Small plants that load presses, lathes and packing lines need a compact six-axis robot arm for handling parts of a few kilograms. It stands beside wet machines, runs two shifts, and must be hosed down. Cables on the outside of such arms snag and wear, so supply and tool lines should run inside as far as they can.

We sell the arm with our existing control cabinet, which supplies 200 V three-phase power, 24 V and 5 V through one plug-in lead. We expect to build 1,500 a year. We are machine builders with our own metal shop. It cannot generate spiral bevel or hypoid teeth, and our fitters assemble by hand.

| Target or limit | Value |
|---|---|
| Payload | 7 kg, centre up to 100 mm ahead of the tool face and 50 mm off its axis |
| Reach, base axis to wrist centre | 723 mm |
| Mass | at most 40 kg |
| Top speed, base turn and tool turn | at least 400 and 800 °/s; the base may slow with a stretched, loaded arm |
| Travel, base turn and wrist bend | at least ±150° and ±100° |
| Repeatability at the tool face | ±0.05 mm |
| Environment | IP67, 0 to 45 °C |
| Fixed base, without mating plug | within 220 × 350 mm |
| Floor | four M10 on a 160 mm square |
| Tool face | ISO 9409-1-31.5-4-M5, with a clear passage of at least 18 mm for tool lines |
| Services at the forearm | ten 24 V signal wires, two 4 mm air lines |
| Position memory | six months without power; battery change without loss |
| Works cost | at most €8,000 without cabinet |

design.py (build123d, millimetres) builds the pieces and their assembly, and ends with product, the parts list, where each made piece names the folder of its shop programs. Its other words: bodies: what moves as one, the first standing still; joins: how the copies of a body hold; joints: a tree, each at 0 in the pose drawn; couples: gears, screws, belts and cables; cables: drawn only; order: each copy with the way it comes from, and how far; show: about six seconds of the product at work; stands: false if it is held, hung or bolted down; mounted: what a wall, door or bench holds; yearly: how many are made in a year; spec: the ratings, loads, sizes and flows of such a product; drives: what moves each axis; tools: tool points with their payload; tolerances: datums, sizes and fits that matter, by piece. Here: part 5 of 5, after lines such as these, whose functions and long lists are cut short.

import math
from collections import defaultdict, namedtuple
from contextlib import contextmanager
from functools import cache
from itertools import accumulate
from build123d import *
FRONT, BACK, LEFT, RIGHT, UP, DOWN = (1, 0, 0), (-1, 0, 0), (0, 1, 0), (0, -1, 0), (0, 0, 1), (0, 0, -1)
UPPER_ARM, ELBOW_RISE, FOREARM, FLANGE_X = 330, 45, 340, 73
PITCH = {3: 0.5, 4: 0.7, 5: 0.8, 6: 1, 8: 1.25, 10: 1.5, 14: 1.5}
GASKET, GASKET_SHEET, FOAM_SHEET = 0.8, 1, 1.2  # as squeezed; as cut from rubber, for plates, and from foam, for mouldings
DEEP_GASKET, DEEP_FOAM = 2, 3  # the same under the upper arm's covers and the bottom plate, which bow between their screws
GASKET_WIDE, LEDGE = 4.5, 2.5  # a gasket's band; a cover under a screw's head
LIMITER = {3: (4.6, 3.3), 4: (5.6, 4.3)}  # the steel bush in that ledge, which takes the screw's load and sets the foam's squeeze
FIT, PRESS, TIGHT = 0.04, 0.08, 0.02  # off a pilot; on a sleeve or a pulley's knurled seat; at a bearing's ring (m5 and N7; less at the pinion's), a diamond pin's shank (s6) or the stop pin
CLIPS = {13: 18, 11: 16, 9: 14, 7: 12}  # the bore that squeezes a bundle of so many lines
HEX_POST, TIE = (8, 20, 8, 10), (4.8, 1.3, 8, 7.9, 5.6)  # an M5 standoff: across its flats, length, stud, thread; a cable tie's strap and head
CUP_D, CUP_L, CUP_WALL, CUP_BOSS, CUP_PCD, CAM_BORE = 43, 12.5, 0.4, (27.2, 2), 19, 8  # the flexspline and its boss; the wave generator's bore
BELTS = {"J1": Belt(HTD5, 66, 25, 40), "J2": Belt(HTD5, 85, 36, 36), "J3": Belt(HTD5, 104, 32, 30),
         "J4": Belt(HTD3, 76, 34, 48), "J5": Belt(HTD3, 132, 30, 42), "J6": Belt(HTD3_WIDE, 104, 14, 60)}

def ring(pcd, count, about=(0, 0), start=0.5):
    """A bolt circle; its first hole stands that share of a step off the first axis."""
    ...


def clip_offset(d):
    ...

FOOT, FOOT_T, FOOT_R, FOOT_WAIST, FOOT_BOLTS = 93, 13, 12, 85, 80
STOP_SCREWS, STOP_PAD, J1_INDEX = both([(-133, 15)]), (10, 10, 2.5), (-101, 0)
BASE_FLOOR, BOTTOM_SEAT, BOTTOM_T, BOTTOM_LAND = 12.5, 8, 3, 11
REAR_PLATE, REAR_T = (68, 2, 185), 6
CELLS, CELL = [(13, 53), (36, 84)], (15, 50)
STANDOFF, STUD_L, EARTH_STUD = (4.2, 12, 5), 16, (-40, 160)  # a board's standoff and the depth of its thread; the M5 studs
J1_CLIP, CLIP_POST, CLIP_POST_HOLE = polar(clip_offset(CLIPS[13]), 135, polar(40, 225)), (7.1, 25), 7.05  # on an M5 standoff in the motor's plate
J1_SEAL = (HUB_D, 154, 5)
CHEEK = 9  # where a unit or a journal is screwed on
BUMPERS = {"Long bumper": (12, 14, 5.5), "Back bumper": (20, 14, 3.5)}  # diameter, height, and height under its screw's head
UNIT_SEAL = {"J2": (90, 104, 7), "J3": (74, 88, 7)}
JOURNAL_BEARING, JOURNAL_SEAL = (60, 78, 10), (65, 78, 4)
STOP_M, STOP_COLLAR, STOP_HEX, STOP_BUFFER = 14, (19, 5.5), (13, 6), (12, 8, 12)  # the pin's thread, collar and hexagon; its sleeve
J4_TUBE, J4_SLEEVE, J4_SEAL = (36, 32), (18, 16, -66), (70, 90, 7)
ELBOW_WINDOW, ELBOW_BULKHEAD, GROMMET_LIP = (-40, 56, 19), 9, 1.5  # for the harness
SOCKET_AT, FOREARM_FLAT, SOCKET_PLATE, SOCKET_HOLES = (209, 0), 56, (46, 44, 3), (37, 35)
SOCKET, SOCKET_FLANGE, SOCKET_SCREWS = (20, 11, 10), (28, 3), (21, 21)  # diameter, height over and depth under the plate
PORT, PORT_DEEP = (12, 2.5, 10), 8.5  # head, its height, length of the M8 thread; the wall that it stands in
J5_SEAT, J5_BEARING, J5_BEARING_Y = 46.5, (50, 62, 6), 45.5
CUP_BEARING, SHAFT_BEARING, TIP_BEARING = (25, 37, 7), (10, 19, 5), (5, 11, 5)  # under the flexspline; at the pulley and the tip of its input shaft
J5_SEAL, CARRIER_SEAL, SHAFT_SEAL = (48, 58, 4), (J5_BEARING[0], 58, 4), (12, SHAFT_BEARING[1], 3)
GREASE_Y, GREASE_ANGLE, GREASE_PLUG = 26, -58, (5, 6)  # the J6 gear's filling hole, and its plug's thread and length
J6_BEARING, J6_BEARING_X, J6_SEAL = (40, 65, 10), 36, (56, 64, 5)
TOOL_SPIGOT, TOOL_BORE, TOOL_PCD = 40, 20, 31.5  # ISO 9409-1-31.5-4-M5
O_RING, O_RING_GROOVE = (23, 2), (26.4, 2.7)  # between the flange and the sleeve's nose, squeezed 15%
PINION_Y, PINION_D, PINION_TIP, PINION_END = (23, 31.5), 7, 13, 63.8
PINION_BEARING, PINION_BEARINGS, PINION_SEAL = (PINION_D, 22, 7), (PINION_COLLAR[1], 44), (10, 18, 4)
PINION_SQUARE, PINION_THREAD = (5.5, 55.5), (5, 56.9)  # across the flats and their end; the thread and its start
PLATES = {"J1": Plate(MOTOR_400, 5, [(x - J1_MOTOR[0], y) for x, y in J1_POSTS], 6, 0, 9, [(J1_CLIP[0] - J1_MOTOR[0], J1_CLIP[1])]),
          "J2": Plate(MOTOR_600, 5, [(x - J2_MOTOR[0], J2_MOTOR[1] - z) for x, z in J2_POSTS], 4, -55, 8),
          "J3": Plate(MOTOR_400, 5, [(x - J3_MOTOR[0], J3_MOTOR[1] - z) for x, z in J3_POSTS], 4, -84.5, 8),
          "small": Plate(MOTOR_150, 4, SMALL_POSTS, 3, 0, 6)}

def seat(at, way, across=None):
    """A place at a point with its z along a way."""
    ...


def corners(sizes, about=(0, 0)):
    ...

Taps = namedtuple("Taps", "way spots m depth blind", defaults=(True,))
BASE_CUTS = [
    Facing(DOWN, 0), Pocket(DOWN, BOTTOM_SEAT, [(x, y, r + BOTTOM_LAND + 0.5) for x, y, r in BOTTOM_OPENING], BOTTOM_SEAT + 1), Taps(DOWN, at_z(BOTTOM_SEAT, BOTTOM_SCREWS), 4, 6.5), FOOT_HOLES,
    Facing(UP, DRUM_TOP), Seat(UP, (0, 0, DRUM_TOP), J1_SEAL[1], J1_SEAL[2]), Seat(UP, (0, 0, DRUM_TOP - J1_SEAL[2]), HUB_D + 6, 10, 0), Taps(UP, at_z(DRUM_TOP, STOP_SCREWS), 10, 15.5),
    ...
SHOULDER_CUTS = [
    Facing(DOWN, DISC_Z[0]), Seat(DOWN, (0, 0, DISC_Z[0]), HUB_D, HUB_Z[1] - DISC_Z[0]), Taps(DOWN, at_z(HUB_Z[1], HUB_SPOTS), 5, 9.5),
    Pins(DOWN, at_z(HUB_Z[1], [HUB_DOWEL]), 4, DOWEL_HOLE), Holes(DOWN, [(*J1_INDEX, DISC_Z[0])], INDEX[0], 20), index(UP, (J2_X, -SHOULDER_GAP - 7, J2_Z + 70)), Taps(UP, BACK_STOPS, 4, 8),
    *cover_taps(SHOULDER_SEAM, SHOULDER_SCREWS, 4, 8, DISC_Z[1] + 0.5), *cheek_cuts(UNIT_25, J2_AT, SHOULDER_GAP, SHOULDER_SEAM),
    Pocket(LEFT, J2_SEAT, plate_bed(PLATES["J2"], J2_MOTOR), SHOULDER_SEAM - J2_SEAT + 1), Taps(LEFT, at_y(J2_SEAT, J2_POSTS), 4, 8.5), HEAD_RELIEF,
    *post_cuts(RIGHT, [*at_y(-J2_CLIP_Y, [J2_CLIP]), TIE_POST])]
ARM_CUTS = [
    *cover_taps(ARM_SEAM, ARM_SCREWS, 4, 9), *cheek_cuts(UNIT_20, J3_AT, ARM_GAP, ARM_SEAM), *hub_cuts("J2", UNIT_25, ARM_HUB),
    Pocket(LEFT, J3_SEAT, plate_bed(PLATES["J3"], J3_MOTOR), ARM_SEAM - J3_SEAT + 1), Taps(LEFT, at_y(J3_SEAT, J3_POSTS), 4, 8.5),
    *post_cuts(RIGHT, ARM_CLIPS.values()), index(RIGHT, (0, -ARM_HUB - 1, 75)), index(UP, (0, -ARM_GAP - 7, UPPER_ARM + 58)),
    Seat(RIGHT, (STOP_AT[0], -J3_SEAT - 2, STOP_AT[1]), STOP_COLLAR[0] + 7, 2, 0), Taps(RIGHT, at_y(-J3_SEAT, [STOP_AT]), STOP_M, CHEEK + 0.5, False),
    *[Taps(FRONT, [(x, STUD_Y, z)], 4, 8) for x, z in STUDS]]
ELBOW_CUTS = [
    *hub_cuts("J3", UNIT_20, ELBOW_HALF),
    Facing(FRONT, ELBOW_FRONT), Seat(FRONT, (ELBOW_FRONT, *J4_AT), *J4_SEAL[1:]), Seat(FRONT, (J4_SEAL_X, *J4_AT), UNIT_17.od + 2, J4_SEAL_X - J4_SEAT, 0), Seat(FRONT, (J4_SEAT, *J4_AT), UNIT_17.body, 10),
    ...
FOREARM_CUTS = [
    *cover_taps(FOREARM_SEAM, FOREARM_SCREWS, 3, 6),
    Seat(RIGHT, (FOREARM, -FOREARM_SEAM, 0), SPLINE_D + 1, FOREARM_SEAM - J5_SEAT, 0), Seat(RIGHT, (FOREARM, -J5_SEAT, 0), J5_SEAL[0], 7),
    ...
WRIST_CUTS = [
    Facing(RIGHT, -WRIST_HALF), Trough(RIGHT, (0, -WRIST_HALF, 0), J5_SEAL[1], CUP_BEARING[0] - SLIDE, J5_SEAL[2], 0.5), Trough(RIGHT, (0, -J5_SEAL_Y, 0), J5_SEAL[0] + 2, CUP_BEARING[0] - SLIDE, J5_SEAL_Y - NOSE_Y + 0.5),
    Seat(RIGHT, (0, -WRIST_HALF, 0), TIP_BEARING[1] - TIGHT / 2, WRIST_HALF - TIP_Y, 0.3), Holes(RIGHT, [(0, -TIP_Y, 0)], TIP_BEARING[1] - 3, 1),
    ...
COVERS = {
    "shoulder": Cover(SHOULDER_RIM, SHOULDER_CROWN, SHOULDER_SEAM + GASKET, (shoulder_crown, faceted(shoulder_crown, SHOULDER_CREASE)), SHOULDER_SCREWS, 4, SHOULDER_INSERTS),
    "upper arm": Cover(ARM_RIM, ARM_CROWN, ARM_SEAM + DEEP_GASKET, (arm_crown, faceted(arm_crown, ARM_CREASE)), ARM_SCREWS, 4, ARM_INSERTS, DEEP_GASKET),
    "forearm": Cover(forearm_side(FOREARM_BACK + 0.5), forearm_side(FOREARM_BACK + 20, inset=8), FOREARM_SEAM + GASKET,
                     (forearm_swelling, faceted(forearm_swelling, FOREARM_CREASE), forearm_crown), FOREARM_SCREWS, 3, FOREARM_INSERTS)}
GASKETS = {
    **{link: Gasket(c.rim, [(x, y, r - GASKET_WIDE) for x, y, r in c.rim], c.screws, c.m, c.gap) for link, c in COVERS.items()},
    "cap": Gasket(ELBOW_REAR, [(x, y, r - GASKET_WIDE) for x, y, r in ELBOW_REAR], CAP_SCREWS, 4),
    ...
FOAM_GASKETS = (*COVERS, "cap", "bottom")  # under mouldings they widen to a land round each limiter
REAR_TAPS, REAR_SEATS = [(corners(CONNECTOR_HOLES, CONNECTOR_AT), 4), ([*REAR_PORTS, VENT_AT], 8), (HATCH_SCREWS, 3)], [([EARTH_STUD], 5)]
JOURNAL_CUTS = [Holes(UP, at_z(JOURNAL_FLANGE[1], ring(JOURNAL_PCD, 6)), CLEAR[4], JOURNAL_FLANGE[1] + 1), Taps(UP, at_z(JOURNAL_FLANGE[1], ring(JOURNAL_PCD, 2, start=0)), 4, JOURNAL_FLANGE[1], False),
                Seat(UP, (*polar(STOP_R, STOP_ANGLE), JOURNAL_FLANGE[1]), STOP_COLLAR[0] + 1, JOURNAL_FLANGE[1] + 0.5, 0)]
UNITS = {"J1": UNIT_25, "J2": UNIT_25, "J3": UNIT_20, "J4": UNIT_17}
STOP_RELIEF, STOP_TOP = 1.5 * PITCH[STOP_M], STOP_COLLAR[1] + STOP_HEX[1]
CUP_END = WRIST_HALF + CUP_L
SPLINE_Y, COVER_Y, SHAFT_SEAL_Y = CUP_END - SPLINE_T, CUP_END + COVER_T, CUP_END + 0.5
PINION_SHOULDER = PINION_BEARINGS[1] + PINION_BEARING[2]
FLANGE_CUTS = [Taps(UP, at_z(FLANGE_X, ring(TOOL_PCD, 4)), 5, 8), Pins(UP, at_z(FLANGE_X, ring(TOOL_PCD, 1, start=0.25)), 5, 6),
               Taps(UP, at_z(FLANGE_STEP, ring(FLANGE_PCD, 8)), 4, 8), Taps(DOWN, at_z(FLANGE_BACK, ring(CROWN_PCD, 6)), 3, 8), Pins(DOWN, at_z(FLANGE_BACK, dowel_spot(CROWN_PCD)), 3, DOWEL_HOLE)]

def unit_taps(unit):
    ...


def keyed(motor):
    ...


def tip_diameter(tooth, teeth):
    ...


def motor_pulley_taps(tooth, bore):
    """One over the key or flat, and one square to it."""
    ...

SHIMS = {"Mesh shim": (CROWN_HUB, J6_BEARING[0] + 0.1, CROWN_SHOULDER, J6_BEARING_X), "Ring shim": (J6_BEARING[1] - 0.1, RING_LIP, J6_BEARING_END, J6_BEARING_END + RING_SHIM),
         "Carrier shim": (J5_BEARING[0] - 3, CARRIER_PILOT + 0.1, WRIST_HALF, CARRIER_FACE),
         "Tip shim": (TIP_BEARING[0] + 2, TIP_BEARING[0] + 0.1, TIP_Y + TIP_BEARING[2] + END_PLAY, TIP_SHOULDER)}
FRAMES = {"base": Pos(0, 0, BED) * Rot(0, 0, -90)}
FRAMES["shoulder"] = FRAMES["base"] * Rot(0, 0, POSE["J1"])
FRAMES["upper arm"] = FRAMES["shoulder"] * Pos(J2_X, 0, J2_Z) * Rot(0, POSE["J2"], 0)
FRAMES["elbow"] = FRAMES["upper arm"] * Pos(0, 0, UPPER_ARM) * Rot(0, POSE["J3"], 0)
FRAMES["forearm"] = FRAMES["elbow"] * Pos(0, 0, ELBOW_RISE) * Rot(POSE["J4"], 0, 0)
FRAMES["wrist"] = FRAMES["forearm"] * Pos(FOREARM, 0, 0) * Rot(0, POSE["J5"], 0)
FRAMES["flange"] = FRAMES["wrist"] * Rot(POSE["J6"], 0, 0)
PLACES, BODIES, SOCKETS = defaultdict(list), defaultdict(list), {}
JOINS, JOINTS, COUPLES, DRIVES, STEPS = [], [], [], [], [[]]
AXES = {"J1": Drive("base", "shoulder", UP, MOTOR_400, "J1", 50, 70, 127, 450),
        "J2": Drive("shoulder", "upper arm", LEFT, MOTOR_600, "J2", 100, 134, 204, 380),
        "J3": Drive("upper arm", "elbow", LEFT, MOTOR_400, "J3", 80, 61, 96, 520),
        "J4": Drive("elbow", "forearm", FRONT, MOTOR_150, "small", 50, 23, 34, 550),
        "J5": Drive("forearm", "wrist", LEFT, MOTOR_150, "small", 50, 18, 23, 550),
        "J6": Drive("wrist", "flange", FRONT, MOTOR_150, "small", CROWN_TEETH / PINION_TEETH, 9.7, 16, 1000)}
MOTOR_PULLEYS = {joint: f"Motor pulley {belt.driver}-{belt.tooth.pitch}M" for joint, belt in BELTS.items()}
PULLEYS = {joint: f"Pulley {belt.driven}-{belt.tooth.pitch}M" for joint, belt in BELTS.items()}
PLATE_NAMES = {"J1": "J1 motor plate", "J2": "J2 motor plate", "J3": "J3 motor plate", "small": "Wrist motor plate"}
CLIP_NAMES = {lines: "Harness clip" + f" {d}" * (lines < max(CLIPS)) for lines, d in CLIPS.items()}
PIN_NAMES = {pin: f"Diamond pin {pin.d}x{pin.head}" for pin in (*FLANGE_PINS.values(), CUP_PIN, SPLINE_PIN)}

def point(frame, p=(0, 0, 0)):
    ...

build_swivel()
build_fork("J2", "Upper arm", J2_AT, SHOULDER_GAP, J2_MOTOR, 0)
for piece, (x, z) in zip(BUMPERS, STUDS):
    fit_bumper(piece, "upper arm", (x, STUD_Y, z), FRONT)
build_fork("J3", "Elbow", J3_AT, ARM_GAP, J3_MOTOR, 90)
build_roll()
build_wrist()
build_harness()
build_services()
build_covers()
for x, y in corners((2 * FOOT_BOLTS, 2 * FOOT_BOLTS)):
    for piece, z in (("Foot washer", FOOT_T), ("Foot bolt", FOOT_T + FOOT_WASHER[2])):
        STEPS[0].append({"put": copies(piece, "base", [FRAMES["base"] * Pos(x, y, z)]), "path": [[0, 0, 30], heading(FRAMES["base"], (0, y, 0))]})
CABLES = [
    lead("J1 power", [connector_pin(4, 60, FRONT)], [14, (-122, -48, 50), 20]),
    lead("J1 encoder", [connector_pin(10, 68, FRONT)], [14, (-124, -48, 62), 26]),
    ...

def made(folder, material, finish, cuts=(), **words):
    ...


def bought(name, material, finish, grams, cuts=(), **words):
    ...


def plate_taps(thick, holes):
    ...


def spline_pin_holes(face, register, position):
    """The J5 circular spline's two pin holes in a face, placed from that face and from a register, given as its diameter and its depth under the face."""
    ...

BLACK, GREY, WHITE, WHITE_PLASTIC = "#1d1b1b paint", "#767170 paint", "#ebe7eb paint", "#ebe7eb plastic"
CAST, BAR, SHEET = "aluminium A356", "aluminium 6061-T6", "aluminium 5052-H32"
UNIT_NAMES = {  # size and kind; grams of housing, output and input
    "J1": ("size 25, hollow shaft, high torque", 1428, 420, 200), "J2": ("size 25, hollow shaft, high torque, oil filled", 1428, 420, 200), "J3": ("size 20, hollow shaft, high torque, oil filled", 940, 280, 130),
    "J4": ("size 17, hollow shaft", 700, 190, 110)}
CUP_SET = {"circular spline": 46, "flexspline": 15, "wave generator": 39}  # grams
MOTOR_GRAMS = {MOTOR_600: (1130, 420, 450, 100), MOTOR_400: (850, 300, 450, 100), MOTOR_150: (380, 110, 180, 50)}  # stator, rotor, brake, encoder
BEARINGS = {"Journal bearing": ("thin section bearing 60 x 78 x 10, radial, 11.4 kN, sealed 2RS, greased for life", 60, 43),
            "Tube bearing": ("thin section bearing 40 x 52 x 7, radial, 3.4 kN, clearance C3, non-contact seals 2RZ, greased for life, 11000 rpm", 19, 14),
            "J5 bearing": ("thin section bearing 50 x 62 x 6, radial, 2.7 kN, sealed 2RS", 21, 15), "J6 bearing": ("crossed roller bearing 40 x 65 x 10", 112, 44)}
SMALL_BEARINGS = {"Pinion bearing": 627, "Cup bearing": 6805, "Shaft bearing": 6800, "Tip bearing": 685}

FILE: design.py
SEALS = {"J1 seal": (J1_SEAL, 30), "J2 seal": (UNIT_SEAL["J2"], 20), "J3 seal": (UNIT_SEAL["J3"], 16), "Journal seal": (JOURNAL_SEAL, 11), "J4 seal": (J4_SEAL, 20), "J5 seal": (J5_SEAL, 4),
         "Carrier seal": (CARRIER_SEAL, 4), "Shaft seal": (SHAFT_SEAL, 0.8), "Pinion seal": (PINION_SEAL, 1), "J6 seal": (J6_SEAL, 5)}
PULLEY_BORES = {"J1": ("recess 42, bore 29, 6 holes", 64), "J2": ("recess 42, bore 29, 6 holes", 46), "J3": ("recess 34, bore 21, 6 holes", 31), "J4": ("bore 36 H7", 11), "J5": ("bore 32 H7", 8), "J6": ("recess 14, square bore 5.5 H7", 61)}  # and grams
PORT_THREAD = [{"male": True, "d": 8, "pitch": PITCH[8], "from": [0, 0, 0], "to": [0, 0, -PORT[2]]}]

PIECES = {
    "Base": made("base", CAST, BLACK, BASE_CUTS),
    "Shoulder": made("shoulder", CAST, GREY, SHOULDER_CUTS),
    "Upper arm": made("upper_arm", CAST, GREY, ARM_CUTS),
    "Elbow": made("elbow", CAST, WHITE, ELBOW_CUTS),
    "Forearm": made("forearm", CAST, WHITE, FOREARM_CUTS),
    "Wrist body": made("wrist_body", CAST, WHITE, WRIST_CUTS),
    **{f"{hand} {link} cover": made(f"{hand} {link} cover".lower().replace(" ", "_"), "PC-ABS", WHITE_PLASTIC) for link in COVERS for hand in ("Left", "Right")},
    "Elbow cap": made("elbow_cap", "PC-ABS", WHITE_PLASTIC),
    **{f"{name.capitalize()} gasket": made(f"{name} gasket".replace(" ", "_"), *(("foam", "light grey rubber") if name in FOAM_GASKETS else ("rubber NBR", "black rubber"))) for name in GASKETS},
    **{piece: made(piece.lower().replace(" ", "_"), "mild steel S235", "zinc steel", plate_taps(p.thick, [(ring(p.motor.pcd, 4), p.motor.m)])) for name, piece in PLATE_NAMES.items() for p in [PLATES[name]]},
    "Rear plate": made("rear_plate", SHEET, BLACK, plate_taps(REAR_T, REAR_TAPS)),
    "Battery hatch": made("battery_hatch", SHEET, BLACK),
    "Stop block": made("stop_block", "structural steel S355", "blackened steel"),
    "Bottom plate": made("bottom_plate", SHEET, BLACK),
    "Socket plate": made("socket_plate", SHEET, WHITE, plate_taps(SOCKET_PLATE[2], [(corners(SOCKET_SCREWS), 3)])),
    "Wrist lid": made("wrist_lid", SHEET, "#d4d0d2 paint"),
    "Battery board": made("battery_board", "FR4", "green plastic"),
    "Swivel hub": made("swivel_hub", "steel C45", "chrome"),
    "J4 hub": made("j4_hub", "aluminium 7075-T6", "dark grey aluminium"),
    "Journal": made("journal", "steel C45", "chrome", JOURNAL_CUTS),
    "J1 sleeve": made("j1_sleeve", "acetal (POM)", "black plastic"),
    "J6 sleeve": made("j6_sleeve", BAR, "dark grey aluminium"),
    "J4 sleeve": made("j4_sleeve", BAR, "aluminium"),
    "J4 input tube": made("j4_input_tube", BAR, "aluminium"),
    "Tube guard": made("tube_guard", "acetal (POM)", "black plastic"),
    "Stop pin": made("stop_pin", "steel C45", "blackened steel", threads=[{"male": True, "d": STOP_M, "pitch": PITCH[STOP_M], "from": [0, 0, -CHEEK], "to": [0, 0, -STOP_RELIEF]}]),
    "J5 housing": made("j5_housing", "steel C45", "chrome"),
    "J5 input shaft": made("j5_input_shaft", "steel C45", "blackened steel"),
    "J5 cover": made("j5_cover", "steel C45", "blackened steel"),
    "Pinion carrier": made("pinion_carrier", "aluminium 7075-T6", "dark grey aluminium"),
    "Pinion": made("pinion", "case-hardening steel 16MnCr5", "steel", threads=[{"male": True, "d": 5, "pitch": PITCH[5], "from": [0, 0, PINION_END], "to": [0, 0, PINION_THREAD[1]]}]),
    "Crown wheel": made("crown_wheel", "case-hardening steel 16MnCr5", "steel"),
    "Tool flange": made("tool_flange", "alloy steel 42CrMo4", "blackened steel", FLANGE_CUTS),
    "Wrist ring": made("wrist_ring", "steel C45", "blackened steel"),
    **{f"{joint} unit {part}": bought(f"strain wave reducer, {kind}, {AXES[joint].ratio}:1, with sealed crossed roller output bearing", "alloy steel 42CrMo4", "steel", grams, taps)
       for joint, (kind, *masses) in UNIT_NAMES.items() for part, grams, taps in zip(("housing", "output", "input"), masses, ([], *[[t] for t in unit_taps(UNITS[joint])]))},
    **{f"J5 {part}": bought(f"strain wave component set, size 17, flat cup, {AXES['J5'].ratio}:1, without bearings, bored to order: {CAM_BORE} H6 with two flats", "alloy steel 42CrMo4", "steel", grams) for part, grams in CUP_SET.items()},
    **{f"Motor {motor.watts} W {part}": bought(f"AC servo motor 200 V {motor.watts} W, {motor.frame} mm frame, 6500 rpm, with 24 V spring brake and absolute encoder", "steel", finish, grams)
       for motor, masses in MOTOR_GRAMS.items() for part, finish, grams in zip(("stator", "rotor", "brake", "encoder"), ("black paint", "steel", "dark grey paint", "black plastic"), masses)},
    "Power plug": bought("angled servo motor power plug, 3 phases and leading earth 250 V 10 A, brake pair 24 V 2 A, keyed, with latch and cable clamp", "PBT-GF30 V0", "orange plastic", 5),
    "Encoder plug": bought("angled servo encoder plug, 8 poles 30 V 1 A, screened, keyed, with latch and cable clamp", "PBT-GF30 V0", "black plastic", 3),
    **{MOTOR_PULLEYS[joint]: bought(f"timing pulley HTD {belt.tooth.pitch}M, {belt.driver} teeth, {belt.tooth.width} mm belt, bore {AXES[joint].motor.shaft}" + " with keyway" * keyed(AXES[joint].motor), metal, metal,
                                    round(density * math.pi / 4 * (tip_diameter(belt.tooth, belt.driver) ** 2 * belt.tooth.face + belt.tooth.hub_d ** 2 * belt.tooth.hub)), motor_pulley_taps(belt.tooth, AXES[joint].motor.shaft))
       for joint, belt in BELTS.items() for metal, density in [("steel", 0.006) if joint == "J6" else ("aluminium", 0.0027)]},
    **{PULLEYS[joint]: bought(f"timing pulley HTD {belt.tooth.pitch}M, {belt.driven} teeth, {belt.tooth.width} mm belt, finished to order: {PULLEY_BORES[joint][0]}", "aluminium", "aluminium", PULLEY_BORES[joint][1])
       for joint, belt in BELTS.items()},
    **{f"{joint} belt": bought(f"timing belt HTD {belt.tooth.pitch}M, {belt.tooth.width} wide, endless, {belt.teeth * belt.tooth.pitch} long, {belt.teeth} teeth", "rubber", "black rubber",
                               round(belt.teeth * belt.tooth.pitch ** 2 * belt.tooth.width / 1450), flexible=True) for joint, belt in BELTS.items()},
    **{f"{piece} {part} ring": bought(name, "bearing steel 100Cr6", "steel", grams) for piece, (name, *masses) in BEARINGS.items() for part, grams in zip(("outer", "inner"), masses)},
    **{f"{piece} {part} ring": {"bought": f"BEARING {size}"} for piece, size in SMALL_BEARINGS.items() for part in ("outer", "inner")},
    **{piece: bought("rotary shaft seal {} x {} x {}, type A, nbr".format(*size), "rubber NBR", "black rubber", grams) for piece, (size, grams) in SEALS.items()},
    **{piece: {"bought": f"{standard} {piece.split()[-1]}", "finish": "zinc steel"} for piece in PLACES for kind, standard in (("Cap", "ISO4762"), ("Button", "ISO7380"), ("Set", "ISO4026")) if piece.startswith(kind + " screw")},
    "Foot bolt": bought("anchor bolt M10, class 12.9, socket head", "steel", "blackened steel", 24),
    "Foot washer": {"bought": "ISO7089 M10", "finish": "blackened steel"},
    "Earth screw": {"bought": "ISO7380 M4x6", "finish": "blackened steel"},
    "Grease plug": {"bought": "ISO4026 M{}x{}".format(*GREASE_PLUG), "finish": "blackened steel"},
    "Socket screw": {"bought": "ISO7380 M3x6", "finish": "blackened steel"},
    "Insert": {"bought": "INSERT M4x6"},
    **{f"Limiter M{m}x{long:g}": bought(f"split compression limiter for M{m}, {LIMITER[m][0]} x {LIMITER[m][1]} x {long:g}, stainless", "stainless steel 304", "steel", round(0.0062 * long * (LIMITER[m][0] ** 2 - LIMITER[m][1] ** 2), 2))
       for m, long in ((3, LEDGE + GASKET), (4, LEDGE + GASKET), (4, LEDGE + DEEP_GASKET), (4, BOTTOM_T + DEEP_GASKET))},
    **{piece: {"bought": f"ISO2338 {piece.split()[-1]}"} for piece in PLACES if piece.startswith("Dowel")},
    **{piece: bought(f"diamond locating pin, shank {pin.d} s6 x {pin.shank}, head {pin.d - FIT:g} x {pin.head} with lands of {pin.land}, hardened and ground steel", "steel", "steel",
                     round(pin.d ** 2 * (0.0061 * pin.shank + 0.0038 * pin.head), 2)) for pin, piece in PIN_NAMES.items()},

    "Standoff": bought("closed-end press-in post M3, 12 long, 4.2 across, steel", "steel", "zinc steel", 1.11, [Taps(UP, [(0, 0, STANDOFF[1])], 3, STANDOFF[2])]),
    "Clip post": {"bought": f"STANDOFF M5x{CLIP_POST[1]}"},
    "Stud": {"bought": f"STUD M5x{STUD_L}"},
    "Key": bought("parallel key DIN6885 A 5 x 5 x 20, steel C45", "steel C45", "steel", 3.7),
    "O-ring": {"bought": "ORING {}x{}".format(*O_RING)},
    "Washer": {"bought": "ISO7089 M5", "finish": "zinc steel"},
    "Retainer": bought("large washer ISO7093 M3, 9 x 0.8", "steel", "zinc steel", 0.35),
    "Nut": {"bought": "ISO7040 M5", "finish": "zinc steel"},
    "Spacer": bought("hardened and ground steel spacer 10 x 7 x 5", "steel", "steel", 1.6),
    "Shaft spacer": bought("hardened and ground steel spacer 12 x 10 x 3.8", "steel", "steel", 1),
    **{piece: bought(f"steel shim ring {bore:.0f} x {d:.0f}, picked from a set in steps of 0.01" + ", with four holes" * (piece == "Carrier shim"), "stainless spring steel 301", "steel", round(0.0062 * (high - low) * (d ** 2 - bore ** 2), 1))
       for piece, (d, bore, low, high) in SHIMS.items()},
    **{piece: bought(f"hard urethane stop bumper {d} x {high}, counterbored for M4", "TPU", "black plastic", round(0.00094 * high * (d ** 2 - 44), 1)) for piece, (d, high, _) in BUMPERS.items()},
    "Stop pad": bought("hard urethane stop pad {} x {} x {}, self-adhesive".format(*STOP_PAD), "TPU", "black plastic", 0.3),
    "Stop buffer": bought("hard urethane sleeve {} x {} x {}, 95 Shore A".format(*STOP_BUFFER), "TPU", "black plastic", 0.9),
    "Forearm plug": bought("sealing plug for a 48 mm hole in a 5 mm wall, EPDM", "rubber EPDM", WHITE_PLASTIC, 5),
    "Grommet": bought(f"split strain relief bush for a {ELBOW_WINDOW[2]} mm hole in a 10.5 mm wall, bore {CLIPS[9]}", "rubber CR", "black rubber", 3),
    "Grip sleeve": bought(f"split strain relief bush with collar for a {J4_SLEEVE[1]} mm bore, 12 long, bore {CLIPS[7]}", "rubber CR", "black rubber", 2.4),
    "Ring terminal": bought("insulated earth lug M5 for a 2.5 mm2 wire", "copper", "blue plastic", 0.9),
    "Air port": bought("flush air port M8 for 4 mm tube, 10 bar, with O-ring", "brass", "brass", 5, threads=PORT_THREAD),
    "Port plug": bought("screw plug M8, hexagon socket 5, with O-ring", "brass", "brass", 6, threads=PORT_THREAD),
    "Vent": bought("membrane vent plug M8, IP67, with O-ring", "PA6", "black plastic", 1, threads=PORT_THREAD),
    "Signal socket": bought("circular flange socket, 10 poles, 24 V 1 A, IP67, with flange gasket, cap and a keyed 8 mm plug at its back", "PA6-GF30", "black plastic", 14),
    "Connector": bought("heavy duty bulkhead connector size 16 B, 72 poles of 250 V 10 A and earth on a removable insert, keyed, IP67", "aluminium", "grey paint", 250),
    **{piece: bought("hybrid harness connector, 8 poles 250 V 3 A, 28 poles 30 V 1 A and 2 air couplers for 4 mm tube, keyed, with latch", "PBT-GF30 V0", "black plastic", 14) for piece in ("Break socket", "Break plug")},
    **{CLIP_NAMES[lines]: bought(f"cushioned loop clamp {d} mm, steel band 12 wide with EPDM lining, M5 screw {clip_offset(d):g} from its axis", "steel", "zinc steel", round(3.2 + d / 3, 1)) for lines, d in CLIPS.items()},
    "Hex post": bought("male-female hexagon standoff M5 x 20 + 8, 8 across flats, brass", "brass", "brass", 9.15,
                       threads=[{"male": male, "d": 5, "pitch": PITCH[5], "from": [0, 0, z], "to": [0, 0, z - long]} for male, z, long in ((True, 0, HEX_POST[2]), (False, HEX_POST[1], HEX_POST[3]))]),
    "Cable tie": bought("cable tie 4.8 x 200, nylon, 220 N", "PA6", "black plastic", 1, flexible=True),
    "Cell clip": bought(f"nylon P-clip {CELL[0]} mm, 12 wide, M5, black", "PA6", "black plastic", 1.6, flexible=True),
    "Cell": bought("lithium cell ER14505 3.6 V 2.4 Ah, in a shrink sleeve, with lead and keyed plug", "steel", "purple plastic", 19),
}

product = {
    "name": "Six-axis arm with hollow wrist, 7 kg at 723 mm",
    "yearly": 1500,
    "pieces": PIECES,
    "bodies": dict(BODIES),
    "joins": JOINS,
    "joints": JOINTS,
    "couples": COUPLES,
    "drives": DRIVES,
    "tools": [{"on": "Tool flange-1", "at": point(FRAMES["flange"], (FLANGE_X, 0, 0)), "payload_kg": 7}],
    # Rails, all through the rear connector. The controller holds the drivers and the stop circuit, which cuts the first two rails.
    #   200 V three-phase from six drivers: J2 4.4 A, J1 and J3 2.8 A, J4 to J6 1.3 A; twice that at the peak.
    #   24 V, 2 A from six brake outputs: 0.3 A to each spring brake.
    #   5 V, 0.6 A from the six encoder inputs; 3.6 V, 0.3 mA from either cell, through the battery board and its fuse, keeps the encoders' count.
    #   24 V, 1 A from the tool outputs and inputs: ten wires of 0.14 mm2 to the forearm's socket. Air, 5 bar: two tubes to the forearm's ports.
    #   Earth: from the connector to a stud of its own in the rear plate, and in each motor's cable to its frame and so to its link.
    # Each motor has two leads, with thin ETFE cores. Orange: phases, earth and brake pair; 5.5 mm with 0.5 mm2 for J1 to J3, 4 mm with 0.2 mm2 for J4 to J6.
    # Green, 4 mm and screened: three pairs of 0.08 mm2, for 5 V, data and battery. The six battery pairs leave these behind the connector for the board's 12-pin plug.
    # The connector's poles: 18 phases, 12 for brakes, 24 for encoders, 6 screens and 10 tool wires, 70 of 72.
    # Each lead ends in a latched plug. The seven lines for the forearm part at the break connector, 36 poles and two air couplers, and the J4 belt is changed over its plug.
    # The J1 belt is changed over the harness's rear end: the connector's insert comes out of its housing, and the air tubes out of their ports.
    "cables": CABLES,
    "order": STEPS[0],
    # The round dowel passes the J5 housing within its pilot's play, and centres the circular spline and the cover on it.
    "tolerances": {"Forearm": spline_pin_holes(seat((FOREARM, -J5_SEAT, 0), RIGHT), (J5_SEAL[0], 2), 0.05),
                   "J5 housing": spline_pin_holes(Pos(0, 0, SPLINE_Y), (J5_SEAL[0] - FIT, 4), 0.03),
                   "J5 cover": spline_pin_holes(seat((0, 0, CUP_END), DOWN), (SHAFT_BEARING[1] - TIGHT / 2, 6), 0.03),
                   # The square slides into its pulley's broached H7 bore
                   "Pinion": {"features": [{"at": point(Pos(0, 0, (PINION_SHOULDER + PINION_SQUARE[1]) / 2), p), "place": 0.01} for p in ring(PINION_SQUARE[0] - FIT / 2, 4, start=0)]}},
    "show": [{"move": {"J1": 55, "J2": 30, "J3": -20, "J5": 65}, "seconds": 1.2},
             {"move": {"J1": 55, "J2": 58, "J3": -28, "J5": 47, "J6": 90}, "seconds": 0.8},
             {"move": {"J1": 55, "J2": 20, "J3": -35, "J5": 80, "J6": 90}, "seconds": 0.7},
             {"move": {"J1": -60, "J2": 45, "J3": -40, "J4": 80, "J5": -55, "J6": -290}, "seconds": 1.8},
             {"move": {"J1": 0, "J2": 0, "J3": 0, "J4": 0, "J5": 0, "J6": 0}, "seconds": 1.5}],
    "stands": False,
    "mounted": ["Base-1", *[f"Foot bolt-{k + 1}" for k in range(4)]],
    "spec": {"grams": 34400, "ip": 67, "mates": [["Tool flange-1", f"PCD {TOOL_PCD}"], ["Base-1", f"holes {2 * FOOT_BOLTS}"]]},
}
